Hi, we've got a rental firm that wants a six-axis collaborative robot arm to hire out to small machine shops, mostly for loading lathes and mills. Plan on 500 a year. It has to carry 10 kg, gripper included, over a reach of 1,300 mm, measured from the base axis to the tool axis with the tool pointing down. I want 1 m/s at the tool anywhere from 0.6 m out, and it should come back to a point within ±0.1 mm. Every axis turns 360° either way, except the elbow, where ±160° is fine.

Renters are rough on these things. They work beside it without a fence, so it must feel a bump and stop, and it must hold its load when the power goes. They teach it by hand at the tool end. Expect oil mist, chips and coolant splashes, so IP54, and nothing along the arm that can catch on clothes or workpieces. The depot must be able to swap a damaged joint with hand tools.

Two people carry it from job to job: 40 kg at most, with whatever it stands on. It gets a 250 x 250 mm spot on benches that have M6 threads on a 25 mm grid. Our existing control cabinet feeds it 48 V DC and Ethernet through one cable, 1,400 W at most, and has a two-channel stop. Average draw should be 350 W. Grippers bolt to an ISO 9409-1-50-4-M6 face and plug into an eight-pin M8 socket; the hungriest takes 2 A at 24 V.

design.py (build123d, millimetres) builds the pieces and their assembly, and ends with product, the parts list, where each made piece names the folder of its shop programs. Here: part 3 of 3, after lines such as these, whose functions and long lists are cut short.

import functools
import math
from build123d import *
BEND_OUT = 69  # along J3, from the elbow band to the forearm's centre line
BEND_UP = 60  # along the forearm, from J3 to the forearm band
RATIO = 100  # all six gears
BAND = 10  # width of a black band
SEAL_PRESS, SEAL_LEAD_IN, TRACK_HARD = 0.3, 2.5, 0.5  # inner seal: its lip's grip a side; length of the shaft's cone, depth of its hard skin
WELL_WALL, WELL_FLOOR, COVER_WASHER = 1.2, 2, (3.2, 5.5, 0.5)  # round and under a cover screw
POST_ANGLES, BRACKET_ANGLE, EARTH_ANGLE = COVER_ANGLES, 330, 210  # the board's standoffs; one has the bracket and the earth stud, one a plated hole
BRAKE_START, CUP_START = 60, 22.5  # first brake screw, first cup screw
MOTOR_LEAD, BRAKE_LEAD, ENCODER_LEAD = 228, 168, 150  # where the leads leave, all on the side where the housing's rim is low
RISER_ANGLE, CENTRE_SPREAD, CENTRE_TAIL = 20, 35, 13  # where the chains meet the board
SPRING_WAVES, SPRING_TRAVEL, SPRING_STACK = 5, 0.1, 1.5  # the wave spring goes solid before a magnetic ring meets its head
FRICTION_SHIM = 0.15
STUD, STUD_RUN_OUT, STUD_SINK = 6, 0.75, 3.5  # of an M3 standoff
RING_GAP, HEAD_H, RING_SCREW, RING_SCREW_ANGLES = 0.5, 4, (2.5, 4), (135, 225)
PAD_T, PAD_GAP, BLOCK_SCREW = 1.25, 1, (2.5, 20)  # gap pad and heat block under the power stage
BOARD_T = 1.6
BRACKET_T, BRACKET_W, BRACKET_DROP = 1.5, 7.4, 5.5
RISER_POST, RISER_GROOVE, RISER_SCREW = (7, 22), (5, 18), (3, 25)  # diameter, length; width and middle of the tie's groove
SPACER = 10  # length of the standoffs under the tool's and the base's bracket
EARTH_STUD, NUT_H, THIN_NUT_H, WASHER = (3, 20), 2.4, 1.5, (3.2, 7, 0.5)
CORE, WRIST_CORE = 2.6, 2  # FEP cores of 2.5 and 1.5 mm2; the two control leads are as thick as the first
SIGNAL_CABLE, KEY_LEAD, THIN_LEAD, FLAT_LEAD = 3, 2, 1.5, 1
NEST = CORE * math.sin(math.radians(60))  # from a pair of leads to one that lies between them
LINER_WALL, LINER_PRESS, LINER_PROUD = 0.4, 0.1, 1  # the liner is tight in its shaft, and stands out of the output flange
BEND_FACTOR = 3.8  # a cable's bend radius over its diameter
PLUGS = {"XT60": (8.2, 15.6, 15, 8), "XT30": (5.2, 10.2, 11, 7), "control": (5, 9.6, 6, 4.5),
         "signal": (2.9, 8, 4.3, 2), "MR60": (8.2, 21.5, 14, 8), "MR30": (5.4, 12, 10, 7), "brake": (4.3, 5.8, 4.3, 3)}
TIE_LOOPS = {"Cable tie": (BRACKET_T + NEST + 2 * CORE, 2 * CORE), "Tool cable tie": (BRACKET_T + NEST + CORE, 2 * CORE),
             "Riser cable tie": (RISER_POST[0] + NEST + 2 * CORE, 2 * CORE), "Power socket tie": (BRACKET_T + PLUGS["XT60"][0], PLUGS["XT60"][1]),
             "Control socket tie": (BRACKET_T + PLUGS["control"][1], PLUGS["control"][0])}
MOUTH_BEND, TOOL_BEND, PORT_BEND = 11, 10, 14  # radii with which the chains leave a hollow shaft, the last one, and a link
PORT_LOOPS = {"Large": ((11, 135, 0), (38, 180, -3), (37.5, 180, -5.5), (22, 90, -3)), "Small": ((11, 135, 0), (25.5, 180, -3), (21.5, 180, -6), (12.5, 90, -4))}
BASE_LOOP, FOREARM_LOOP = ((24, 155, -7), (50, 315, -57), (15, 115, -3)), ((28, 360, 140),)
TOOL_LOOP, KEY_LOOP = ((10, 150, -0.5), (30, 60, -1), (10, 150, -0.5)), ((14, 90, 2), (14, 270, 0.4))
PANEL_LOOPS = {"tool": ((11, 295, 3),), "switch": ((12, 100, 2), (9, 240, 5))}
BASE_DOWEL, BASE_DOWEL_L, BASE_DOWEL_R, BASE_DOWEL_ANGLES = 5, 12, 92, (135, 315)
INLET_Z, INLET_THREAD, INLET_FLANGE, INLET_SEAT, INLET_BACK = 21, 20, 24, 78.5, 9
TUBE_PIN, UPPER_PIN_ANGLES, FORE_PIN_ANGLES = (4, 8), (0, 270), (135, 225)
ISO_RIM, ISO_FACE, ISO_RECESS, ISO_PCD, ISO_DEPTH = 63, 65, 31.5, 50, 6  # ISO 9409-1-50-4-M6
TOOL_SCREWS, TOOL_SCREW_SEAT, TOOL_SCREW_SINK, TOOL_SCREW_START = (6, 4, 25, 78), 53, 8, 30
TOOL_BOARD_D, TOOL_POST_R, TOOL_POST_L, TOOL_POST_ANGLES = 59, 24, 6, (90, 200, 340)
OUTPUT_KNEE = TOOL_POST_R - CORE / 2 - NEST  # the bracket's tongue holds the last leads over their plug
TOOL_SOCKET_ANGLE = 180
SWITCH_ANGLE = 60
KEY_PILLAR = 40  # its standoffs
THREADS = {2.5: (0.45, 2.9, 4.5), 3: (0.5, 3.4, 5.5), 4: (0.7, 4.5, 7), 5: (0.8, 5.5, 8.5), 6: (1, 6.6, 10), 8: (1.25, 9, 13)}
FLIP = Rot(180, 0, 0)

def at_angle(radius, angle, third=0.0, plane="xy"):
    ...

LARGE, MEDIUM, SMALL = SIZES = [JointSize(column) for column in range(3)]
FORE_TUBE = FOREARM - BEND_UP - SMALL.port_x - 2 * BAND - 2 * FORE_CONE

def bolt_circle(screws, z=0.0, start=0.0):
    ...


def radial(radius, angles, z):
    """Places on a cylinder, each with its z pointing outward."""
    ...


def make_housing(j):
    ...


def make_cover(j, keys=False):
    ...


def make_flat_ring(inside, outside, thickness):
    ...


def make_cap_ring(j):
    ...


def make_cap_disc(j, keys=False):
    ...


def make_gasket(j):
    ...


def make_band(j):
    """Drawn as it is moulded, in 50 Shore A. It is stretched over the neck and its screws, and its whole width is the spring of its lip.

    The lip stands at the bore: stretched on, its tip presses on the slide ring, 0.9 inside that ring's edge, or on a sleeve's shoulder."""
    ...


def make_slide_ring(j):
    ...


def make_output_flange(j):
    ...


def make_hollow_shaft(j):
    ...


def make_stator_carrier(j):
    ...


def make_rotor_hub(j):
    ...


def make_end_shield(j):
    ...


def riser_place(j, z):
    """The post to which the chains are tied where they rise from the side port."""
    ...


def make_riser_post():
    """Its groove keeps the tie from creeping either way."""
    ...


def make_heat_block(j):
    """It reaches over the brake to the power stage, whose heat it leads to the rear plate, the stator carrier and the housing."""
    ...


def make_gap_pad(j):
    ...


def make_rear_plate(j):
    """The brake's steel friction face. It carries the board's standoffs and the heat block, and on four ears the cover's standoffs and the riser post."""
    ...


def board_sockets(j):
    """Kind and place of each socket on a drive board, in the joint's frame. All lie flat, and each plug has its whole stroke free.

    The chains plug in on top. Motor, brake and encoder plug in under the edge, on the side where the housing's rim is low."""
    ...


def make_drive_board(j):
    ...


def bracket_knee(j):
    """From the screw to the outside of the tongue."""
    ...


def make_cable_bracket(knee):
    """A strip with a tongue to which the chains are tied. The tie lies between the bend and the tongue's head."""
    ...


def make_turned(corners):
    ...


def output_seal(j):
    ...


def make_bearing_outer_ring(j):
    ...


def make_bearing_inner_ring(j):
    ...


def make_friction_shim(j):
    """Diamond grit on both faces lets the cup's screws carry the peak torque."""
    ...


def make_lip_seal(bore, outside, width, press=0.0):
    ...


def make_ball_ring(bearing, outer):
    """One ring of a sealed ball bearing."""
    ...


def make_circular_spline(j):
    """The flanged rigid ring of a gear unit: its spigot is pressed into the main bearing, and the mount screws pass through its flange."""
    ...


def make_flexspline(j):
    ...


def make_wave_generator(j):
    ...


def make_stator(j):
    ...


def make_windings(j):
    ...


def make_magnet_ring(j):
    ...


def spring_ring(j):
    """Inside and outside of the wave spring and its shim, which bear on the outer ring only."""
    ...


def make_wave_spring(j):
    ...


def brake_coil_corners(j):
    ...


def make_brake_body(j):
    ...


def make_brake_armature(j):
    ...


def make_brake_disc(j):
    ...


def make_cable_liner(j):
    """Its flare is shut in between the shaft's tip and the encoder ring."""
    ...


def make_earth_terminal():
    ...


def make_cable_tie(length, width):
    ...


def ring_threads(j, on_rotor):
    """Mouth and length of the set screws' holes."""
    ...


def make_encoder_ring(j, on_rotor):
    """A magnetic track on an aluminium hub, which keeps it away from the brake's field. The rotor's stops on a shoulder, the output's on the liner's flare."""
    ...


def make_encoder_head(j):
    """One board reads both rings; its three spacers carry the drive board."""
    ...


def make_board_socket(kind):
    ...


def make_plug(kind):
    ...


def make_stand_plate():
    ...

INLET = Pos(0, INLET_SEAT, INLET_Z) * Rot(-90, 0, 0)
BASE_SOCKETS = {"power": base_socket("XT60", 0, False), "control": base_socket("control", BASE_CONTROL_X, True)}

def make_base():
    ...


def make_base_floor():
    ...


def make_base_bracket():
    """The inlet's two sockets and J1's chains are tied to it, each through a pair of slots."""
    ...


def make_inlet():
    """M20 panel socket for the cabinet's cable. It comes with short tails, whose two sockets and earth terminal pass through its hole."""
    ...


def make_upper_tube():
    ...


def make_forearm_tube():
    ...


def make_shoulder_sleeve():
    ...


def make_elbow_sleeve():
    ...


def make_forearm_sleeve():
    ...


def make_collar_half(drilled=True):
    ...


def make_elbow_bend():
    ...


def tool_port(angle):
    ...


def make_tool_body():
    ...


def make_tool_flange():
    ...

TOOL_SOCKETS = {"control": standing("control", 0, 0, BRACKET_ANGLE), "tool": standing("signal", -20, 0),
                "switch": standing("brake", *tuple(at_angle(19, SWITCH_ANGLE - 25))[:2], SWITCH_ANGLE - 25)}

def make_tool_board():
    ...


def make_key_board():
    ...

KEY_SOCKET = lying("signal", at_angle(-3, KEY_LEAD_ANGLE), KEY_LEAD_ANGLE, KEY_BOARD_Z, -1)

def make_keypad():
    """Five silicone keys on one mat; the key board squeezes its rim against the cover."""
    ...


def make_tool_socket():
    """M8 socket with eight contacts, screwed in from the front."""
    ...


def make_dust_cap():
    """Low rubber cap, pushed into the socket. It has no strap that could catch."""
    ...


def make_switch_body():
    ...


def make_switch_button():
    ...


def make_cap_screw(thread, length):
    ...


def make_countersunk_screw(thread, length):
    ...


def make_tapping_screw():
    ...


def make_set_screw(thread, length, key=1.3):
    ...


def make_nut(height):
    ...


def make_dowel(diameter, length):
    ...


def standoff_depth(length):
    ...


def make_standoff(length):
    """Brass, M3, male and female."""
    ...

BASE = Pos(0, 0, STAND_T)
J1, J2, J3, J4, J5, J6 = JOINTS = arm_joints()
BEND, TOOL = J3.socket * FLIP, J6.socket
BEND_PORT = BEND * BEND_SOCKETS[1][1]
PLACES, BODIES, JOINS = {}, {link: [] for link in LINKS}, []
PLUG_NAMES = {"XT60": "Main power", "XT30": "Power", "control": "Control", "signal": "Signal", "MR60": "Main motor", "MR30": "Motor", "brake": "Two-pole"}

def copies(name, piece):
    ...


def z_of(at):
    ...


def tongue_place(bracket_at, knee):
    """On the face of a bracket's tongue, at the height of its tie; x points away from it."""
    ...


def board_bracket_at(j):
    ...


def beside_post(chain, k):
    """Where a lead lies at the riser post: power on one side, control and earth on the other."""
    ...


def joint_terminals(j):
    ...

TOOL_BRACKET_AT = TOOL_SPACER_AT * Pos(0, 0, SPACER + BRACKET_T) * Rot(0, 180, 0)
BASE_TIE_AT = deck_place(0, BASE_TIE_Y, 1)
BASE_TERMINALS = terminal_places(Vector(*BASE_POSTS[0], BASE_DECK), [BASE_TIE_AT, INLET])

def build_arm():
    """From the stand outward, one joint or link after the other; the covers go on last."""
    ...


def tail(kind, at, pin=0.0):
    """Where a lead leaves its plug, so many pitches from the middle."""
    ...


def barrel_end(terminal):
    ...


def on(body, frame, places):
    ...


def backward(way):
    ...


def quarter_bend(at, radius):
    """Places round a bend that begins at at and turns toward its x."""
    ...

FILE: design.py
def loop(start, arcs):
    """Places along a service loop that follows the place start."""
    point, heading, places = start.position, math.degrees(math.atan2(z_of(start).Y, z_of(start).X)), []
    for radius, angle, rise in arcs:
        count = math.ceil(angle / 45)
        for _ in range(count):
            point += at_angle(2 * radius * math.sin(math.radians(angle / count / 2)), heading + angle / count / 2, rise / count)
            heading += angle / count
            places.append(Location(Plane(point, z_dir=at_angle(radius * math.radians(angle), heading, rise))))
    return places


def bend_and_loop(point, upward, radius, arcs, heading):
    """A lead that runs along z turns off at point, and goes round a loop that ends with that heading."""
    bend = quarter_bend(Pos(point) * Rot(0, 0, heading - sum(arc[1] for arc in arcs)) * (Location() if upward else FLIP), radius)
    return bend + loop(bend[-1], arcs)


def laid(way, last):
    """The bundle's way with its places turned about their z, so that it twists evenly from the first to the x of last."""
    side, places, lengths = way[0][1].x_axis.direction, [], [0]
    for _, at in way:
        side = (side - z_of(at) * side.dot(z_of(at))).normalized()
        places.append(Location(Plane(at.position, x_dir=side, z_dir=z_of(at))))
    for a, b in zip(places, places[1:]):
        lengths.append(lengths[-1] + (b.position - a.position).length)
    twist = side.get_signed_angle(last.x_axis.direction, z_of(last))
    return [(body, at * Rot(0, 0, twist * length / lengths[-1])) for (body, _), at, length in zip(way, places, lengths)]


def in_bundle(chain, k, count=5):
    """Where a lead lies among five or three: earth toward -x, power toward +y."""
    angle = 180 if chain == "earth" else 120 * k if count == 3 else (72 - 72 * k) * (1 if chain == "power" else -1)
    return Pos(at_angle(CORE / 2 / math.sin(math.pi / count), angle))


def at_tongue(chain, k, count=5):
    """Where it lies in a tie, from the face of the tongue: earth first, and the others in rows of two."""
    if chain == "earth":
        return Pos(CORE / 2, 0)
    return Pos(CORE / 2 + NEST, k * CORE) if count == 3 else Pos(CORE + NEST + k * CORE, CORE / 2 * (1 if chain == "power" else -1))


def riser_foot(joint):
    """Where the bundle, with its power leads toward the post's far side, begins to open round the riser post."""
    return joint.at * riser_place(joint.size, joint.size.plate_z - 22) * Pos(1, 0, 0) * Rot(0, 0, 18)


def from_link(joint):
    """The bundle's way from a link into the side port."""
    bend = quarter_bend(riser_foot(joint) * Rot(0, 0, -18 - RISER_ANGLE) * FLIP, PORT_BEND)
    return backward(on(joint.case, Location(), [*bend, joint.port * Pos(0, 0, 50)]))

@functools.cache
def free_way(joint):
    """The bundle's way between its two ties: down the hollow shaft, and round a loop in the next link, which winds and unwinds with the joint."""
    j, out = joint.size, joint.output
    mouth = lambda radius, arcs, heading: bend_and_loop((0, 0, radius - j.flange_t - j.flange_screws[1] - 5), False, radius, arcs, heading)
    shaft = [(joint.case if k > 1 else out, joint.at * Pos(0, 0, (j.shaft_end - 8) * k / 4) * Rot(0, 0, BRACKET_ANGLE + 180) * FLIP) for k in (4, 3, 2, 1)]
    if joint is J1:
        return laid(shaft + on(out, joint.socket, mouth(MOUTH_BEND, BASE_LOOP, 90)), BASE * BASE_TIE_AT)
    if joint is J3:
        bend, start = quarter_bend(Pos(0, 0, BAND + BEND_OUT - BEND_UP), BEND_UP), Pos(0, -FOREARM_LOOP[0][0], FORE_TUBE / 2) * Rot(0, 90, 0)
        helix = [Pos(0, 0, 50), *loop(start, FOREARM_LOOP)]
        return laid(shaft + on(out, BEND, bend) + on(out, BEND_PORT, helix) + from_link(J4), riser_foot(J4))
    if joint is J6:
        coil = mouth(TOOL_BEND, TOOL_LOOP, TOOL_POST_ANGLES[-1])
        down = quarter_bend(Pos(coil[-1].position) * Rot(0, 0, TOOL_POST_ANGLES[-1]) * Rot(0, 90, 0), TOOL_BEND)[1:2]
        return laid(shaft + on(out, TOOL, coil + down), TOOL * TOOL_BRACKET_AT)
    following = J1 if joint is J2 else JOINTS[JOINTS.index(joint) + 1]
    return laid(shaft + on(out, joint.socket, mouth(MOUTH_BEND, PORT_LOOPS[j.name], 180)), riser_foot(following))


def through_shaft(joint, chain, k, d):
    """One lead, from its plug beside the bore or the earth stud, through the board's tie and on with the bundle."""
    j, count = joint.size, 3 if joint is J6 else 5
    tied = tongue_place(board_bracket_at(j), bracket_knee(j)) * FLIP * at_tongue(chain, k, count)
    if chain == "earth":
        knee = quarter_bend(tied * Pos(0, 0, -d) * Rot(0, 180, 0), BEND_FACTOR * d)
        start = [barrel_end(joint_terminals(j)[0]), *[at * FLIP for at in reversed(knee)]]
    else:
        start = [tail(*board_sockets(j)[f"centre {chain}"], k)]
    return on(joint.case, joint.at, [*start, tied * Pos(0, 0, BRACKET_DROP)]) + [(body, at * in_bundle(chain, k, count)) for body, at in free_way(joint)]


def up_riser(joint, chain, k, d):
    """One lead, past the rear plate and through the riser's tie to its plug at the board's edge or the earth stud."""
    j, beside = joint.size, beside_post(chain, k)
    way = [riser_place(j, z) * beside for z in (j.plate_z, j.head_z - 4)]
    if chain == "earth":
        terminal, radius = joint_terminals(j)[1], BEND_FACTOR * d
        end, top = barrel_end(terminal), way[-1].position
        way += quarter_bend(Location(Plane((top.X, top.Y, end.position.Z - radius), x_dir=-z_of(end))), radius) + [end * FLIP]
    else:
        way.append(tail(*board_sockets(j)[f"port {chain}"], k) * FLIP)
    return on(joint.case, joint.at, way)


def base_cables(chain, k):
    """The lead from J1 to its plug in the base, and the inlet's tail."""
    inlet = INLET * Pos(*{"power": (8 * k, 3), "control": (4 * k, -4), "earth": (7, -2)}[chain], -INLET_BACK) * FLIP
    if chain == "earth":
        plug, socket = (barrel_end(terminal) * FLIP for terminal in BASE_TERMINALS)
    else:
        kind, at = BASE_SOCKETS[chain]
        plug, socket = tail(kind, at, k) * FLIP, tail(kind, at * Pos(0, 0, -sum(PLUGS[kind][2:])), k)
    return [through_shaft(J1, chain, k, CORE) + on("foot", BASE, [BASE_TIE_AT * at_tongue(chain, k), plug]), on("foot", BASE, [inlet, socket])]


def chain_cables(chain, k):
    """The sections of one lead of the power, control or earth chain, each with its diameter; k is -0.5 or 0.5 for the two leads of a plug."""
    thin = CORE if chain == "control" else WRIST_CORE
    in_tube = lambda joint: [(body, at * in_bundle(chain, k)) for body, at in laid(from_link(joint), riser_foot(joint))] + up_riser(joint, chain, k, CORE)
    sections = [(CORE, way) for way in (*base_cables(chain, k), backward(in_tube(J2)) + in_tube(J3))]
    sections += [(d, through_shaft(joint, chain, k, d) + up_riser(following, chain, k, d))
                 for d, joint, following in ((CORE, J2, J1), (thin, J3, J4), (thin, J4, J5), (thin, J5, J6))]
    if chain != "power":
        d, tied = THIN_LEAD if chain == "earth" else CORE, tongue_place(TOOL_BRACKET_AT, OUTPUT_KNEE) * at_tongue(chain, k, 3)
        plug = Pos(0, 0, tail(*TOOL_SOCKETS["control"]).position.Z - tied.position.Z) * tied
        sections.append((d, through_shaft(J6, chain, k, d) + on("tool", TOOL, [tied, plug])))
    return sections


def joint_leads(joint):
    """Diameter and way of the motor's three wires, which rise in a bow that lets their plug come out, and of the brake's and the encoder's leads."""
    j = joint.size
    (radius, d, _), plug = j.lead, lambda use, pin=0: tail(*board_sockets(j)[use], pin) * FLIP
    notch = lambda k, z: Rot(0, 0, MOTOR_LEAD) * Pos(radius, k * d, z)
    bow = lambda k: Pos(plug("motor").position + Vector(-BEND_FACTOR * d, 2 - 1.4 * k * d, -BEND_FACTOR * d))
    leads = [*[(d, notch(k, j.winding_z + j.stator[3]), notch(k, j.plate_z + 1), bow(k), plug("motor", k)) for k in (-1, 0, 1)],
             (THIN_LEAD, Pos(at_angle(j.brake[0] / 2 - 2, BRAKE_LEAD, j.brake_z + j.brake[1])), plug("brake")),
             (FLAT_LEAD, radial(j.head_r, [ENCODER_LEAD - 6], j.head_z + BOARD_T / 2)[0], plug("encoder"))]
    return [(d, [(joint.case, joint.at * at) for at in way]) for d, *way in leads]


def service_leads():
    """Diameter and way of the leads of the key board, the tool socket and the switch, each with a loop that lets its lid come off."""
    plug = tail(*board_sockets(SMALL)["keys"])
    start = Pos(0, 0, 3.5) * plug * Pos(0, 0, 17)
    leads = [(KEY_LEAD, on(J6.case, J6.at, [plug, start, *loop(start, KEY_LOOP), tail(*KEY_SOCKET) * FLIP]))]
    for use, angle, back, d in (("tool", TOOL_SOCKET_ANGLE, 15, SIGNAL_CABLE), ("switch", SWITCH_ANGLE, 18, THIN_LEAD)):
        way = bend_and_loop(tail(*TOOL_SOCKETS[use]).position, True, BEND_FACTOR * d, PANEL_LOOPS[use], angle)
        leads.append((d, on("tool", TOOL, [*way, tool_port(angle) * Pos(0, 0, -back)])))
    return leads


def all_cables():
    leads = (("power", -0.5, "red"), ("power", 0.5, "black"), ("control", -0.5, "green"), ("control", 0.5, "orange"), ("earth", 0, "yellow"))
    ways = [(d, way, colour) for chain, k, colour in leads for d, way in chain_cables(chain, k)]
    ways += [(d, way, "grey") for joint in JOINTS for d, way in joint_leads(joint)] + [(d, way, "grey") for d, way in service_leads()]
    return [{"d": d, "finish": f"{colour} rubber", "through": [[body, at.position, z_of(at)] for body, at in way]} for d, way, colour in ways]


# ---------------------------------------------------------------- Materials, finishes and bought pieces
WHITE, PALE, BLACK = "#f2f2f7", "#dcdce0", "#141416"
CASTING = "aluminium A356"  # in the T6 temper
BAR, TUBE = "aluminium 6061-T6", "aluminium 6063-T6"
FOAM = "foam"  # closed-cell EPDM, self-adhesive


def made(name, material, finish):
    return {name: {"folder": name.lower().replace(" ", "_"), "material": material, "finish": finish}}


def bought(name, label, material, finish, grams=None, **more):
    return {name: {"bought": label, "material": material, "finish": finish, **({"grams": grams} if grams else {}), **more}}


def thread(male, d, start, end, pitch=None):
    return {"male": male, "d": d, "pitch": pitch or THREADS[d][0], "from": start, "to": end}


def standoff(name, length):
    return bought(name, f"male-female hexagon standoff M3 x {length} + {STUD}, 5.5 across flats, brass", "brass", "brass", round(0.223 * length, 1),
                  threads=[thread(True, 3, (0, 0, -STUD_RUN_OUT), (0, 0, -STUD)), thread(False, 3, (0, 0, length), (0, 0, length - standoff_depth(length)))])


def joint_pieces(j):
    size = lambda row: " x ".join(str(n) for n in row)
    gear = "strain wave reducer set, size {}, {}:1, high-torque cup type with flanged rigid ring and hollow cam, {} N m average, {} N m peak".format(j.gear, RATIO, *j.gear_torque)
    motor = "frameless servo motor kit {} x {}, 48 V, {} N m, {} A, {} rpm".format(j.stator[0], j.stator[2], *j.motor)
    brake = f"spring-applied brake {size(j.brake)}, three screws on {j.brake_screws[3]}, 48 V 8 W, {j.brake_torque} N m"
    main = f"flanged crossed roller bearing {size((j.shaft_bearing[0], *j.main_bearing))} with mounting holes, seats for the gear and a lip seal"
    encoder = f"dual absolute magnetic ring encoder {j.encoder[1]}, 2 x 19 bit, with a non-volatile turn counter for the output, 5 V"
    hub_threads = lambda mouths, length: [thread(False, RING_SCREW[0], p.position, (p * Pos(0, 0, -length)).position) for p in mouths]
    tapped = [thread(False, screws[1], p.position, p.position + Vector(0, 0, way * j.floor_z))
              for screws, z, start, way in ((j.flange_screws, 0, 0, 1), (j.cup_screws, j.floor_z, CUP_START, -1)) for p in bolt_circle(screws, z, start)]
    steel = lambda role, label, grams, **more: bought(role, label, "steel", "steel", grams, **more)
    rows = [made("housing", CASTING, f"{WHITE} paint"), made("cover", "ABS", f"{WHITE} plastic"),
            made("cap ring", "ABS", f"{BLACK} plastic"), made("cap disc", "ABS", f"{PALE} plastic"),
            made("gasket", FOAM, "grey rubber"), made("band", "rubber NBR", "black rubber"), made("slide ring", "acetal (POM)", "black plastic"),
            made("output flange", "aluminium 7075-T6", "aluminium"), made("hollow shaft", "steel C45", "steel"),
            made("stator carrier", BAR, "aluminium"), made("rotor hub", "steel C45", "steel"), made("end shield", BAR, "aluminium"),
            made("rear plate", "stainless steel 430", "stainless steel"), made("cable bracket", "aluminium 5052-H32", "aluminium"),
            made("heat block", BAR, "aluminium"), made("drive board", "FR4", "green plastic"),
            steel("main bearing outer ring", main, j.main_grams[0]), steel("main bearing inner ring", main, j.main_grams[1], threads=tapped),
            *[steel(role, gear, grams) for role, grams in zip(("circular spline", "flexspline", "wave generator"), j.gear_grams)],
            steel("stator", motor, j.motor_grams[0]), bought("windings", motor, "copper", "copper", j.motor_grams[1]),
            bought("magnet ring", motor, "steel", "nickel", j.motor_grams[2]),
            steel("rotor bearing outer ring", f"sealed ball bearing {size(j.rotor_bearing)}", j.bearing_grams[0]),
            steel("rotor bearing inner ring", f"sealed ball bearing {size(j.rotor_bearing)}", j.bearing_grams[1]),
            *[steel(f"shaft bearing {ring} ring", f"sealed ball bearing {size(j.shaft_bearing)}", round(j.shaft_bearing[0] / 7, 1)) for ring in ("outer", "inner")],
            bought("output seal", f"lip seal {size(output_seal(j))}, NBR, supplied with the crossed roller bearing", "rubber", "black rubber"),
            *[bought(f"{place} seal", f"grease seal {size(sizes)}, one lip without a spring, NBR", "rubber", "black rubber")
              for place, sizes in (("rotor", j.rotor_seal), ("inner", j.inner_seal))],
            steel("friction shim", f"diamond-coated friction shim for a size {j.gear} cup, {FRICTION_SHIM} thick", None),
            steel("bearing shim", f"shim ring {size(spring_ring(j))}, chosen from a set about {j.bearing_shim} thick", None),
            bought("wave spring", f"wave washer {size((*spring_ring(j), j.spring[0]))}, {SPRING_WAVES} waves, {j.spring_h + j.spring[1]:.2f} free height, "
                   f"{j.preload} N at {j.spring_h:.1f}", "spring steel", "blackened steel", flexible=True),
            bought("gap pad", f"thermal gap pad {size((*j.heat_block, PAD_T))}, 5 W/m K, insulating, self-adhesive", "silicone", "blue rubber"),
            bought("brake body", brake, "steel", "blackened steel", j.brake_grams[0]), bought("brake coil", brake, "copper", "copper", j.brake_grams[1]),
            steel("brake armature", brake, j.brake_grams[2]), bought("brake disc", brake, "steel", "brown paint", j.brake_grams[3]),
            *[bought(f"{side} encoder ring", f"{side} ring of {encoder}, on its hub", "aluminium", "dark grey paint",
                     threads=hub_threads(*ring_threads(j, side == "rotor"))) for side in ("rotor", "output")],
            bought("cable liner", f"PTFE tube {j.cable_bore} x {LINER_WALL}, cut to length, one end flared", "PTFE", "white plastic"),
            bought("encoder head", f"read head of {encoder}", "FR4", "blue plastic"),
            standoff("board standoff", j.post[1]), standoff("cover standoff", j.pillar),
            *[{f"{role} screw": {"bought": "ISO4762 M{1}x{2}".format(*getattr(j, f"{role}_screws"))}} for role in ("mount", "flange", "cup", "cam", "brake")]]
    pieces = {f"{j.name} {role}": facts for row in rows for role, facts in row.items()}
    return {name: {**facts, "folder": f"{j.name.lower()}_{facts['folder']}"} if "folder" in facts else facts for name, facts in pieces.items()}


def all_pieces():
    plugs = {"XT60": "XT60 connector, 2 poles, 30 A", "XT30": "XT30 connector, 2 poles, 15 A", "control": "latching connector, 2 x 4 poles, 2 pitch, 3 A",
             "signal": "keyed connector, 8 poles, 0.8 pitch, 1 A", "MR60": "MR60 connector, 3 poles, 30 A", "MR30": "MR30 connector, 3 poles, 15 A",
             "brake": "latching connector, 2 poles, 1 A"}
    switch = "panel push button 12 mm, M12 x 0.75, 24 V 0.1 A, IP65"
    standard = {"Joint screw": "ISO10642 M3x10", "Bracket screw": "ISO4762 M3x6", "Shield screw": "ISO10642 M3x8", "Floor screw": "ISO10642 M3x8",
                "Collar screw": "ISO10642 M3x10", "Board screw": "ISO4762 M3x12", "Cover screw": "ISO4762 M3x8", "Tool board screw": "ISO4762 M3x5",
                "Tool screw": "ISO4762 M4x25", "Base screw": "ISO4762 M8x20", "Key board screw": "TAPPING 2.2x6.5",
                "Riser screw": "ISO4762 M{}x{}".format(*RISER_SCREW), "Earth stud": "ISO4026 M{}x{}".format(*EARTH_STUD),
                "Nut": "ISO4032 M3", "Thin nut": "ISO4035 M3", "Washer": "ISO7089 M3",
                "Ring set screw": "ISO4026 M{}x{}".format(*RING_SCREW), "Heat block screw": "ISO4762 M{}x{}".format(*BLOCK_SCREW),
                "Tube pin": "ISO2338 {}x{}".format(*TUBE_PIN), "Dowel 3 mm": "ISO2338 3x8", "Dowel 2.5 mm": "ISO2338 2.5x6", "Base dowel": f"ISO2338 {BASE_DOWEL}x{BASE_DOWEL_L}"}
    rows = [*[joint_pieces(j) for j in SIZES], {name: {"bought": label} for name, label in standard.items()},
            made("Stand plate", BAR, f"{BLACK} paint"), made("Base", CASTING, f"{WHITE} paint"), made("Base floor", "aluminium 5052-H32", "aluminium"),
            made("Elbow bend", CASTING, f"{WHITE} paint"), made("Collar half", "ABS", f"{WHITE} plastic"),
            *[made(name, TUBE, f"{WHITE} paint") for name in ("Upper tube", "Forearm tube")],
            made("Shoulder sleeve", BAR, "aluminium"), *[made(name, BAR, f"{WHITE} paint") for name in ("Elbow sleeve", "Forearm sleeve")],
            made("Tool body", BAR, "aluminium"), made("Tool flange", "aluminium 7075-T6", "aluminium"),
            made("Tool board", "FR4", "green plastic"), made("Key board", "FR4", "green plastic"), made("Keypad", "silicone", "grey rubber"),
            made("Key cover", "ABS", f"{WHITE} plastic"), made("Key disc", "ABS", f"{PALE} plastic"),
            *[made(name, "aluminium 5052-H32", "aluminium") for name in ("Output bracket", "Base bracket")], made("Riser post", BAR, "aluminium"),
            *[bought(name, "cable tie 2.5 x 100, nylon, 80 N", "PA6", "white plastic", 0.3, flexible=True) for name in TIE_LOOPS],
            standoff("Key cover standoff", KEY_PILLAR), standoff("Tool standoff", TOOL_POST_L), standoff("Bracket standoff", SPACER),
            bought("Earth terminal", "bare ring terminal DIN 46234, M3, to 2.5 mm2", "copper", "nickel", 0.6),
            bought("Inlet", "panel socket M20 x 1.5 with tails, 2 x 30 A and earth, 3 x 3 A and two data pairs, IP67", "brass", "nickel", 45,
                   threads=[thread(True, INLET_THREAD, (0, 0, 0), (0, 0, -INLET_BACK), 1.5)]),
            bought("Tool socket", "M8 panel socket, 8 poles, 30 V 1.5 A, M10 x 0.75, IP67", "brass", "nickel", 8, threads=[thread(True, 10, (0, 0, 0), (0, 0, -12), 0.75)]),
            bought("Cover washer", "sealing washer {} x {} x {}, nylon".format(*COVER_WASHER), "PA6", "white plastic"),
            bought("Dust cap", "low push-in dust cap for an M8 socket, without strap", "rubber", "black rubber", 0.7),
            bought("Switch body", switch, "stainless steel", "stainless steel", 8, threads=[thread(True, 12, (0, 0, 0), (0, 0, -12), 0.75)]),
            bought("Switch button", switch, "stainless steel", "stainless steel", 2),
            *[bought(f"{PLUG_NAMES[kind]} {half}", label, "PA6", "yellow plastic" if kind[:2] in ("XT", "MR") else "white plastic")
              for kind, label in plugs.items() for half in ("socket", "plug")]]
    return {name: facts for row in rows for name, facts in row.items()}


if __name__ == "__main__":
    order = build_arm()
    assembly = Compound(children=[
        *copies("Stand plate", make_stand_plate()),  # Stand plate
        *copies("Base", make_base()),  # Base
        *copies("Base floor", make_base_floor()),  # Base floor
        *copies("Base bracket", make_base_bracket()),  # Base bracket
        *copies("Inlet", make_inlet()),  # Inlet
        *copies("Shoulder sleeve", make_shoulder_sleeve()),  # Shoulder sleeve
        *copies("Collar half", make_collar_half()),  # Collar half
        *copies("Upper tube", make_upper_tube()),  # Upper tube
        *copies("Elbow sleeve", make_elbow_sleeve()),  # Elbow sleeve
        *copies("Elbow bend", make_elbow_bend()),  # Elbow bend
        *copies("Forearm sleeve", make_forearm_sleeve()),  # Forearm sleeve
        *copies("Forearm tube", make_forearm_tube()),  # Forearm tube
        *copies("Tool body", make_tool_body()),  # Tool body
        *copies("Tool flange", make_tool_flange()),  # Tool flange
        *copies("Tool board", make_tool_board()),  # Tool board
        *copies("Tool socket", make_tool_socket()),  # Tool socket
        *copies("Dust cap", make_dust_cap()),  # Dust cap
        *copies("Switch body", make_switch_body()),  # Switch body
        *copies("Switch button", make_switch_button()),  # Switch button
        *copies("Keypad", make_keypad()),  # Keypad
        *copies("Key board", make_key_board()),  # Key board
        *copies("Key cover", make_cover(SMALL, keys=True)),  # Key cover
        *copies("Key disc", make_cap_disc(SMALL, keys=True)),  # Key disc
        *copies("Large housing", make_housing(LARGE)),  # Large housing
        *copies("Large cover", make_cover(LARGE)),  # Large cover
        *copies("Large cap ring", make_cap_ring(LARGE)),  # Large cap ring
        *copies("Large cap disc", make_cap_disc(LARGE)),  # Large cap disc
        *copies("Large gasket", make_gasket(LARGE)),  # Large gasket
        *copies("Large band", make_band(LARGE)),  # Large band
        *copies("Large slide ring", make_slide_ring(LARGE)),  # Large slide ring
        *copies("Large output flange", make_output_flange(LARGE)),  # Large output flange
        *copies("Large hollow shaft", make_hollow_shaft(LARGE)),  # Large hollow shaft
        *copies("Large stator carrier", make_stator_carrier(LARGE)),  # Large stator carrier
        *copies("Large rotor hub", make_rotor_hub(LARGE)),  # Large rotor hub
        *copies("Large end shield", make_end_shield(LARGE)),  # Large end shield
        *copies("Large rear plate", make_rear_plate(LARGE)),  # Large rear plate
        *copies("Large cable bracket", make_cable_bracket(bracket_knee(LARGE))),  # Large cable bracket
        *copies("Large drive board", make_drive_board(LARGE)),  # Large drive board
        *copies("Large main bearing outer ring", make_bearing_outer_ring(LARGE)),  # Large main bearing outer ring
        *copies("Large main bearing inner ring", make_bearing_inner_ring(LARGE)),  # Large main bearing inner ring
        *copies("Large output seal", make_lip_seal(*output_seal(LARGE))),  # Large output seal
        *copies("Large circular spline", make_circular_spline(LARGE)),  # Large circular spline
        *copies("Large flexspline", make_flexspline(LARGE)),  # Large flexspline
        *copies("Large wave generator", make_wave_generator(LARGE)),  # Large wave generator
        *copies("Large stator", make_stator(LARGE)),  # Large stator
        *copies("Large windings", make_windings(LARGE)),  # Large windings
        *copies("Large magnet ring", make_magnet_ring(LARGE)),  # Large magnet ring
        *copies("Large rotor bearing outer ring", make_ball_ring(LARGE.rotor_bearing, True)),  # Large rotor bearing outer ring
        *copies("Large rotor bearing inner ring", make_ball_ring(LARGE.rotor_bearing, False)),  # Large rotor bearing inner ring
        *copies("Large shaft bearing outer ring", make_ball_ring(LARGE.shaft_bearing, True)),  # Large shaft bearing outer ring
        *copies("Large shaft bearing inner ring", make_ball_ring(LARGE.shaft_bearing, False)),  # Large shaft bearing inner ring
        *copies("Large rotor seal", make_lip_seal(*LARGE.rotor_seal)),  # Large rotor seal
        *copies("Large wave spring", make_wave_spring(LARGE)),  # Large wave spring
        *copies("Large bearing shim", make_flat_ring(*spring_ring(LARGE), LARGE.bearing_shim)),  # Large bearing shim
        *copies("Large friction shim", make_friction_shim(LARGE)),  # Large friction shim
        *copies("Large inner seal", make_lip_seal(*LARGE.inner_seal, SEAL_PRESS)),  # Large inner seal
        *copies("Large brake body", make_brake_body(LARGE)),  # Large brake body
        *copies("Large brake coil", make_turned(brake_coil_corners(LARGE))),  # Large brake coil
        *copies("Large brake armature", make_brake_armature(LARGE)),  # Large brake armature
        *copies("Large brake disc", make_brake_disc(LARGE)),  # Large brake disc
        *copies("Large rotor encoder ring", make_encoder_ring(LARGE, True)),  # Large rotor encoder ring
        *copies("Large output encoder ring", make_encoder_ring(LARGE, False)),  # Large output encoder ring
        *copies("Large cable liner", make_cable_liner(LARGE)),  # Large cable liner
        *copies("Large heat block", make_heat_block(LARGE)),  # Large heat block
        *copies("Large gap pad", make_gap_pad(LARGE)),  # Large gap pad
        *copies("Large encoder head", make_encoder_head(LARGE)),  # Large encoder head
        *copies("Large board standoff", make_standoff(LARGE.post[1])),  # Large board standoff
        *copies("Large cover standoff", make_standoff(LARGE.pillar)),  # Large cover standoff
        *copies("Large mount screw", make_cap_screw(*LARGE.mount_screws[1:3])),  # Large mount screw
        *copies("Large flange screw", make_cap_screw(*LARGE.flange_screws[1:3])),  # Large flange screw
        *copies("Large cup screw", make_cap_screw(*LARGE.cup_screws[1:3])),  # Large cup screw
        *copies("Large cam screw", make_cap_screw(*LARGE.cam_screws[1:3])),  # Large cam screw
        *copies("Large brake screw", make_cap_screw(*LARGE.brake_screws[1:3])),  # Large brake screw
        *copies("Medium housing", make_housing(MEDIUM)),  # Medium housing
        *copies("Medium cover", make_cover(MEDIUM)),  # Medium cover
        *copies("Medium cap ring", make_cap_ring(MEDIUM)),  # Medium cap ring
        *copies("Medium cap disc", make_cap_disc(MEDIUM)),  # Medium cap disc
        *copies("Medium gasket", make_gasket(MEDIUM)),  # Medium gasket
        *copies("Medium band", make_band(MEDIUM)),  # Medium band
        *copies("Medium slide ring", make_slide_ring(MEDIUM)),  # Medium slide ring
        *copies("Medium output flange", make_output_flange(MEDIUM)),  # Medium output flange
        *copies("Medium hollow shaft", make_hollow_shaft(MEDIUM)),  # Medium hollow shaft
        *copies("Medium stator carrier", make_stator_carrier(MEDIUM)),  # Medium stator carrier
        *copies("Medium rotor hub", make_rotor_hub(MEDIUM)),  # Medium rotor hub
        *copies("Medium end shield", make_end_shield(MEDIUM)),  # Medium end shield
        *copies("Medium rear plate", make_rear_plate(MEDIUM)),  # Medium rear plate
        *copies("Medium cable bracket", make_cable_bracket(bracket_knee(MEDIUM))),  # Medium cable bracket
        *copies("Medium drive board", make_drive_board(MEDIUM)),  # Medium drive board
        *copies("Medium main bearing outer ring", make_bearing_outer_ring(MEDIUM)),  # Medium main bearing outer ring
        *copies("Medium main bearing inner ring", make_bearing_inner_ring(MEDIUM)),  # Medium main bearing inner ring
        *copies("Medium output seal", make_lip_seal(*output_seal(MEDIUM))),  # Medium output seal
        *copies("Medium circular spline", make_circular_spline(MEDIUM)),  # Medium circular spline
        *copies("Medium flexspline", make_flexspline(MEDIUM)),  # Medium flexspline
        *copies("Medium wave generator", make_wave_generator(MEDIUM)),  # Medium wave generator
        *copies("Medium stator", make_stator(MEDIUM)),  # Medium stator
        *copies("Medium windings", make_windings(MEDIUM)),  # Medium windings
        *copies("Medium magnet ring", make_magnet_ring(MEDIUM)),  # Medium magnet ring
        *copies("Medium rotor bearing outer ring", make_ball_ring(MEDIUM.rotor_bearing, True)),  # Medium rotor bearing outer ring
        *copies("Medium rotor bearing inner ring", make_ball_ring(MEDIUM.rotor_bearing, False)),  # Medium rotor bearing inner ring
        *copies("Medium shaft bearing outer ring", make_ball_ring(MEDIUM.shaft_bearing, True)),  # Medium shaft bearing outer ring
        *copies("Medium shaft bearing inner ring", make_ball_ring(MEDIUM.shaft_bearing, False)),  # Medium shaft bearing inner ring
        *copies("Medium rotor seal", make_lip_seal(*MEDIUM.rotor_seal)),  # Medium rotor seal
        *copies("Medium wave spring", make_wave_spring(MEDIUM)),  # Medium wave spring
        *copies("Medium bearing shim", make_flat_ring(*spring_ring(MEDIUM), MEDIUM.bearing_shim)),  # Medium bearing shim
        *copies("Medium friction shim", make_friction_shim(MEDIUM)),  # Medium friction shim
        *copies("Medium inner seal", make_lip_seal(*MEDIUM.inner_seal, SEAL_PRESS)),  # Medium inner seal
        *copies("Medium brake body", make_brake_body(MEDIUM)),  # Medium brake body
        *copies("Medium brake coil", make_turned(brake_coil_corners(MEDIUM))),  # Medium brake coil
        *copies("Medium brake armature", make_brake_armature(MEDIUM)),  # Medium brake armature
        *copies("Medium brake disc", make_brake_disc(MEDIUM)),  # Medium brake disc
        *copies("Medium rotor encoder ring", make_encoder_ring(MEDIUM, True)),  # Medium rotor encoder ring
        *copies("Medium output encoder ring", make_encoder_ring(MEDIUM, False)),  # Medium output encoder ring
        *copies("Medium cable liner", make_cable_liner(MEDIUM)),  # Medium cable liner
        *copies("Medium heat block", make_heat_block(MEDIUM)),  # Medium heat block
        *copies("Medium gap pad", make_gap_pad(MEDIUM)),  # Medium gap pad
        *copies("Medium encoder head", make_encoder_head(MEDIUM)),  # Medium encoder head
        *copies("Medium board standoff", make_standoff(MEDIUM.post[1])),  # Medium board standoff
        *copies("Medium cover standoff", make_standoff(MEDIUM.pillar)),  # Medium cover standoff
        *copies("Medium mount screw", make_cap_screw(*MEDIUM.mount_screws[1:3])),  # Medium mount screw
        *copies("Medium flange screw", make_cap_screw(*MEDIUM.flange_screws[1:3])),  # Medium flange screw
        *copies("Medium cup screw", make_cap_screw(*MEDIUM.cup_screws[1:3])),  # Medium cup screw
        *copies("Medium cam screw", make_cap_screw(*MEDIUM.cam_screws[1:3])),  # Medium cam screw
        *copies("Medium brake screw", make_cap_screw(*MEDIUM.brake_screws[1:3])),  # Medium brake screw
        *copies("Small housing", make_housing(SMALL)),  # Small housing
        *copies("Small cover", make_cover(SMALL)),  # Small cover
        *copies("Small cap ring", make_cap_ring(SMALL)),  # Small cap ring
        *copies("Small cap disc", make_cap_disc(SMALL)),  # Small cap disc
        *copies("Small gasket", make_gasket(SMALL)),  # Small gasket
        *copies("Small band", make_band(SMALL)),  # Small band
        *copies("Small slide ring", make_slide_ring(SMALL)),  # Small slide ring
        *copies("Small output flange", make_output_flange(SMALL)),  # Small output flange
        *copies("Small hollow shaft", make_hollow_shaft(SMALL)),  # Small hollow shaft
        *copies("Small stator carrier", make_stator_carrier(SMALL)),  # Small stator carrier
        *copies("Small rotor hub", make_rotor_hub(SMALL)),  # Small rotor hub
        *copies("Small end shield", make_end_shield(SMALL)),  # Small end shield
        *copies("Small rear plate", make_rear_plate(SMALL)),  # Small rear plate
        *copies("Small cable bracket", make_cable_bracket(bracket_knee(SMALL))),  # Small cable bracket
        *copies("Small drive board", make_drive_board(SMALL)),  # Small drive board
        *copies("Small main bearing outer ring", make_bearing_outer_ring(SMALL)),  # Small main bearing outer ring
        *copies("Small main bearing inner ring", make_bearing_inner_ring(SMALL)),  # Small main bearing inner ring
        *copies("Small output seal", make_lip_seal(*output_seal(SMALL))),  # Small output seal
        *copies("Small circular spline", make_circular_spline(SMALL)),  # Small circular spline
        *copies("Small flexspline", make_flexspline(SMALL)),  # Small flexspline
        *copies("Small wave generator", make_wave_generator(SMALL)),  # Small wave generator
        *copies("Small stator", make_stator(SMALL)),  # Small stator
        *copies("Small windings", make_windings(SMALL)),  # Small windings
        *copies("Small magnet ring", make_magnet_ring(SMALL)),  # Small magnet ring
        *copies("Small rotor bearing outer ring", make_ball_ring(SMALL.rotor_bearing, True)),  # Small rotor bearing outer ring
        *copies("Small rotor bearing inner ring", make_ball_ring(SMALL.rotor_bearing, False)),  # Small rotor bearing inner ring
        *copies("Small shaft bearing outer ring", make_ball_ring(SMALL.shaft_bearing, True)),  # Small shaft bearing outer ring
        *copies("Small shaft bearing inner ring", make_ball_ring(SMALL.shaft_bearing, False)),  # Small shaft bearing inner ring
        *copies("Small rotor seal", make_lip_seal(*SMALL.rotor_seal)),  # Small rotor seal
        *copies("Small wave spring", make_wave_spring(SMALL)),  # Small wave spring
        *copies("Small bearing shim", make_flat_ring(*spring_ring(SMALL), SMALL.bearing_shim)),  # Small bearing shim
        *copies("Small friction shim", make_friction_shim(SMALL)),  # Small friction shim
        *copies("Small inner seal", make_lip_seal(*SMALL.inner_seal, SEAL_PRESS)),  # Small inner seal
        *copies("Small brake body", make_brake_body(SMALL)),  # Small brake body
        *copies("Small brake coil", make_turned(brake_coil_corners(SMALL))),  # Small brake coil
        *copies("Small brake armature", make_brake_armature(SMALL)),  # Small brake armature
        *copies("Small brake disc", make_brake_disc(SMALL)),  # Small brake disc
        *copies("Small rotor encoder ring", make_encoder_ring(SMALL, True)),  # Small rotor encoder ring
        *copies("Small output encoder ring", make_encoder_ring(SMALL, False)),  # Small output encoder ring
        *copies("Small cable liner", make_cable_liner(SMALL)),  # Small cable liner
        *copies("Small heat block", make_heat_block(SMALL)),  # Small heat block
        *copies("Small gap pad", make_gap_pad(SMALL)),  # Small gap pad
        *copies("Small encoder head", make_encoder_head(SMALL)),  # Small encoder head
        *copies("Small board standoff", make_standoff(SMALL.post[1])),  # Small board standoff
        *copies("Small cover standoff", make_standoff(SMALL.pillar)),  # Small cover standoff
        *copies("Small mount screw", make_cap_screw(*SMALL.mount_screws[1:3])),  # Small mount screw
        *copies("Small flange screw", make_cap_screw(*SMALL.flange_screws[1:3])),  # Small flange screw
        *copies("Small cup screw", make_cap_screw(*SMALL.cup_screws[1:3])),  # Small cup screw
        *copies("Small cam screw", make_cap_screw(*SMALL.cam_screws[1:3])),  # Small cam screw
        *copies("Small brake screw", make_cap_screw(*SMALL.brake_screws[1:3])),  # Small brake screw
        *copies("Main power socket", make_board_socket("XT60")),  # Main power socket
        *copies("Main power plug", make_plug("XT60")),  # Main power plug
        *copies("Power socket", make_board_socket("XT30")),  # Power socket
        *copies("Power plug", make_plug("XT30")),  # Power plug
        *copies("Control socket", make_board_socket("control")),  # Control socket
        *copies("Control plug", make_plug("control")),  # Control plug
        *copies("Signal socket", make_board_socket("signal")),  # Signal socket
        *copies("Signal plug", make_plug("signal")),  # Signal plug
        *copies("Main motor socket", make_board_socket("MR60")),  # Main motor socket
        *copies("Main motor plug", make_plug("MR60")),  # Main motor plug
        *copies("Motor socket", make_board_socket("MR30")),  # Motor socket
        *copies("Motor plug", make_plug("MR30")),  # Motor plug
        *copies("Two-pole socket", make_board_socket("brake")),  # Two-pole socket
        *copies("Two-pole plug", make_plug("brake")),  # Two-pole plug
        *copies("Output bracket", make_cable_bracket(OUTPUT_KNEE)),  # Output bracket
        *copies("Cable tie", make_cable_tie(*TIE_LOOPS["Cable tie"])),  # Cable tie
        *copies("Tool cable tie", make_cable_tie(*TIE_LOOPS["Tool cable tie"])),  # Tool cable tie
        *copies("Riser cable tie", make_cable_tie(*TIE_LOOPS["Riser cable tie"])),  # Riser cable tie
        *copies("Power socket tie", make_cable_tie(*TIE_LOOPS["Power socket tie"])),  # Power socket tie
        *copies("Control socket tie", make_cable_tie(*TIE_LOOPS["Control socket tie"])),  # Control socket tie
        *copies("Riser post", make_riser_post()),  # Riser post
        *copies("Riser screw", make_cap_screw(*RISER_SCREW)),  # Riser screw
        *copies("Earth stud", make_set_screw(*EARTH_STUD, key=1.5)),  # Earth stud
        *copies("Earth terminal", make_earth_terminal()),  # Earth terminal
        *copies("Nut", make_nut(NUT_H)),  # Nut
        *copies("Thin nut", make_nut(THIN_NUT_H)),  # Thin nut
        *copies("Washer", make_flat_ring(*WASHER)),  # Washer
        *copies("Bracket standoff", make_standoff(SPACER)),  # Bracket standoff
        *copies("Bracket screw", make_cap_screw(3, 6)),  # Bracket screw
        *copies("Heat block screw", make_cap_screw(*BLOCK_SCREW)),  # Heat block screw
        *copies("Ring set screw", make_set_screw(*RING_SCREW)),  # Ring set screw
        *copies("Tube pin", make_dowel(*TUBE_PIN)),  # Tube pin
        *copies("Joint screw", make_countersunk_screw(*SMALL.joint_screws[1:])),  # Joint screw
        *copies("Shield screw", make_countersunk_screw(3, 8)),  # Shield screw
        *copies("Floor screw", make_countersunk_screw(3, 8)),  # Floor screw
        *copies("Collar screw", make_countersunk_screw(3, 10)),  # Collar screw
        *copies("Board screw", make_cap_screw(3, 12)),  # Board screw
        *copies("Cover screw", make_cap_screw(3, 8)),  # Cover screw
        *copies("Cover washer", make_flat_ring(*COVER_WASHER)),  # Cover washer
        *copies("Tool board screw", make_cap_screw(3, 5)),  # Tool board screw

        *copies("Tool screw", make_cap_screw(*TOOL_SCREWS[1:3])),  # Tool screw
        *copies("Base screw", make_cap_screw(8, 20)),  # Base screw
        *copies("Key board screw", make_tapping_screw()),  # Key board screw
        *copies("Key cover standoff", make_standoff(KEY_PILLAR)),  # Key cover standoff
        *copies("Tool standoff", make_standoff(TOOL_POST_L)),  # Tool standoff
        *copies("Dowel 3 mm", make_dowel(*LARGE.dowel[:2])),  # Dowel 3 mm
        *copies("Dowel 2.5 mm", make_dowel(*SMALL.dowel[:2])),  # Dowel 2.5 mm
        *copies("Base dowel", make_dowel(BASE_DOWEL, BASE_DOWEL_L)),  # Base dowel
    ])

    tool_point = (TOOL * Pos(0, 0, -ISO_FACE)).position
    product = {
        "name": "Six-axis collaborative robot arm, 10 kg, 1,300 mm",
        "yearly": 500,
        "pieces": all_pieces(),
        "bodies": BODIES,
        "joins": JOINS,
        # There are no stops: the controller holds these ranges, and keeps the links from meeting each other and the stand.
        "joints": [*[{"name": k.name, "type": "hinge", "on": k.before, "moves": k.after, "at": k.at.position, "axis": z_of(k.at), "range": k.range} for k in JOINTS],
                   *[{"name": k.rotor, "type": "hinge", "on": k.case, "moves": k.rotor, "at": k.at.position, "axis": z_of(k.at)} for k in JOINTS]],
        "couples": [{"follows": k.rotor, "drive": k.name, "ratio": RATIO if k.housing_turns else -RATIO, "between": k.cam + k.cup, "unit": True} for k in JOINTS],
        "drives": [{"joint": k.name, "by": k.stator + k.magnets, "rated": k.size.torque[0], "peak": k.size.torque[1], "speed": k.size.speed, "brake": True} for k in JOINTS],
        "tools": [{"on": "Tool flange-1", "at": tool_point, "payload_kg": 10}],
        # Rails. The control cabinet, which is left out, feeds the inlet with three fused rails of 48 V and a permit line. No board joins one to another.
        #   Motor rail, 7 A typical, 30 A peak and fuse: red and black cores, 2.5 mm2 on 30 A plugs as far as the elbow's board, and from its
        #     15 A fuse on 1.5 mm2 on 15 A plugs (the wrists take 10 A at their ratings). It feeds the bridges only. The controller keeps the
        #     sum of all three rails under 1,400 W, and the braking resistor stays on the arm's side of the contactors.
        #   Control rail, 1 A, fuse 2 A: green lead. It feeds logic and encoders (5 and 3.3 V) and the tool, and stays on in a stop.
        #   Brake rail, 1.2 A, fuse 2 A: orange lead. It feeds the brake coils and, through a converter to 12 V, the gate drivers.
        #   Permit line, 48 V, 5 mA: orange lead. On each board it holds on a transistor in series with the brake's coil, and the 12 V converter.
        #     On the plugs a 0 V pole and the permit's lie between the control rail's and the brake rail's.
        #   The stop button has two channels. One opens a contactor in the motor rail and the brake rail, the other a second in the motor rail
        #     and the permit line. Without either brake rail or permit every brake closes and every bridge is off, whatever the firmware does.
        #     Each board reads both, and the cabinet opens them in turn before every start: one that is stuck on is found, and stops the start.
        #   With the motor rail open, the cabinet can close brake rail and permit and open one brake at a time, so that the arm is moved by hand.
        #     With the cabinet dead, a battery on those two pins of the inlet does: a joint's brake is then open while the release button on its
        #     board is held. That button is reached with the cover off, and so can't be worked by mistake.
        #   12 or 24 V for the tool socket: converter and fuse on the tool board. One contact carries it, so 1 A and not 2 A
        #   0 V: the black core. The last section has no motor rail: its green lead has the control rail, and its orange lead the 0 V.
        #   Earth: the yellow core, as thick as the red one beside it, from the inlet's shell to a stud in the base and on from joint to joint,
        #     by ring terminals on a stud in each rear plate. It passes no plug and no track. Only the last section, behind the control rail's 2 A fuse,
        #     goes by a pole of the tool board's plug and a plated screw hole to the flange. Radial screws and pressed pins bond the links.
        # Fieldbus: two pairs in the green lead, from the inlet through every drive board to the tool board.
        # Each motor (28, 19.5 and 9 A peak; large, medium, small): three half bridges with shunts and their amplifiers on its board, by three wires to the motor plug.
        # Each brake (48 V, 0.17 A): the brake rail and two low-side switches in series on its board, by the lead to the two-pole plug.
        # Each pair of encoders: 5 V and a serial port of its board, by a flat lead to a signal plug. The output's counts its turns.
        # Five teaching keys: key board, by a lead to the last drive board. Free-drive switch and tool socket: leads to the tool board.
        # The five leads of a chain are single, torsion-rated and loose. Each section is tied at the board behind the hollow shaft, and next at the
        #   riser of the following joint, with a loop between them that takes up the twist. The ties are closed over a rubber sleeve, with the joint at mid range.
        # The inlet's tails end in two sockets on the base's bracket. J1 is plugged in there, and the tool flange and the covers at their boards,
        #   while they stand off by BASE_LIFT, TOOL_LIFT and COVER_LIFT.
        "cables": all_cables(),
        # The chains are threaded through each joint as it is set on. Every screw in metal goes in with a thread locker that also seals it,
        # and flange sealant closes the base floor, the tool flange, the spigot under the collar and the faces round each gear.
        # Neither these, nor the ties' sleeves, nor the grease in the gears and on the lips, nor the paste under the heat blocks is listed
        "order": order,
        "show": [{"move": {"base": -20, "shoulder": 58, "elbow": 14, "wrist 1": 72, "wrist 3": -180}, "seconds": 1.6},
                 {"move": {"base": 30, "shoulder": 10, "elbow": -10, "wrist 1": 0, "wrist 2": 30, "wrist 3": 0}, "seconds": 1.6},
                 {"move": {"base": 90, "shoulder": 30, "elbow": -15, "wrist 1": 15, "wrist 2": 90, "wrist 3": 180}, "seconds": 1.6},
                 {"move": {"base": 0, "shoulder": 0, "elbow": 0, "wrist 1": 0, "wrist 2": 0, "wrist 3": 0}, "seconds": 1.8}],
        "stands": False,
        "mounted": ["Stand plate-1"],
        "spec": {"grams": 35000,  # the arm's 33 kg, and 2 kg of stand plate
                 "volts": 48, "watts": 350, "ip": 54, "mates": [["Tool flange-1", "PCD 50"]]},
    }
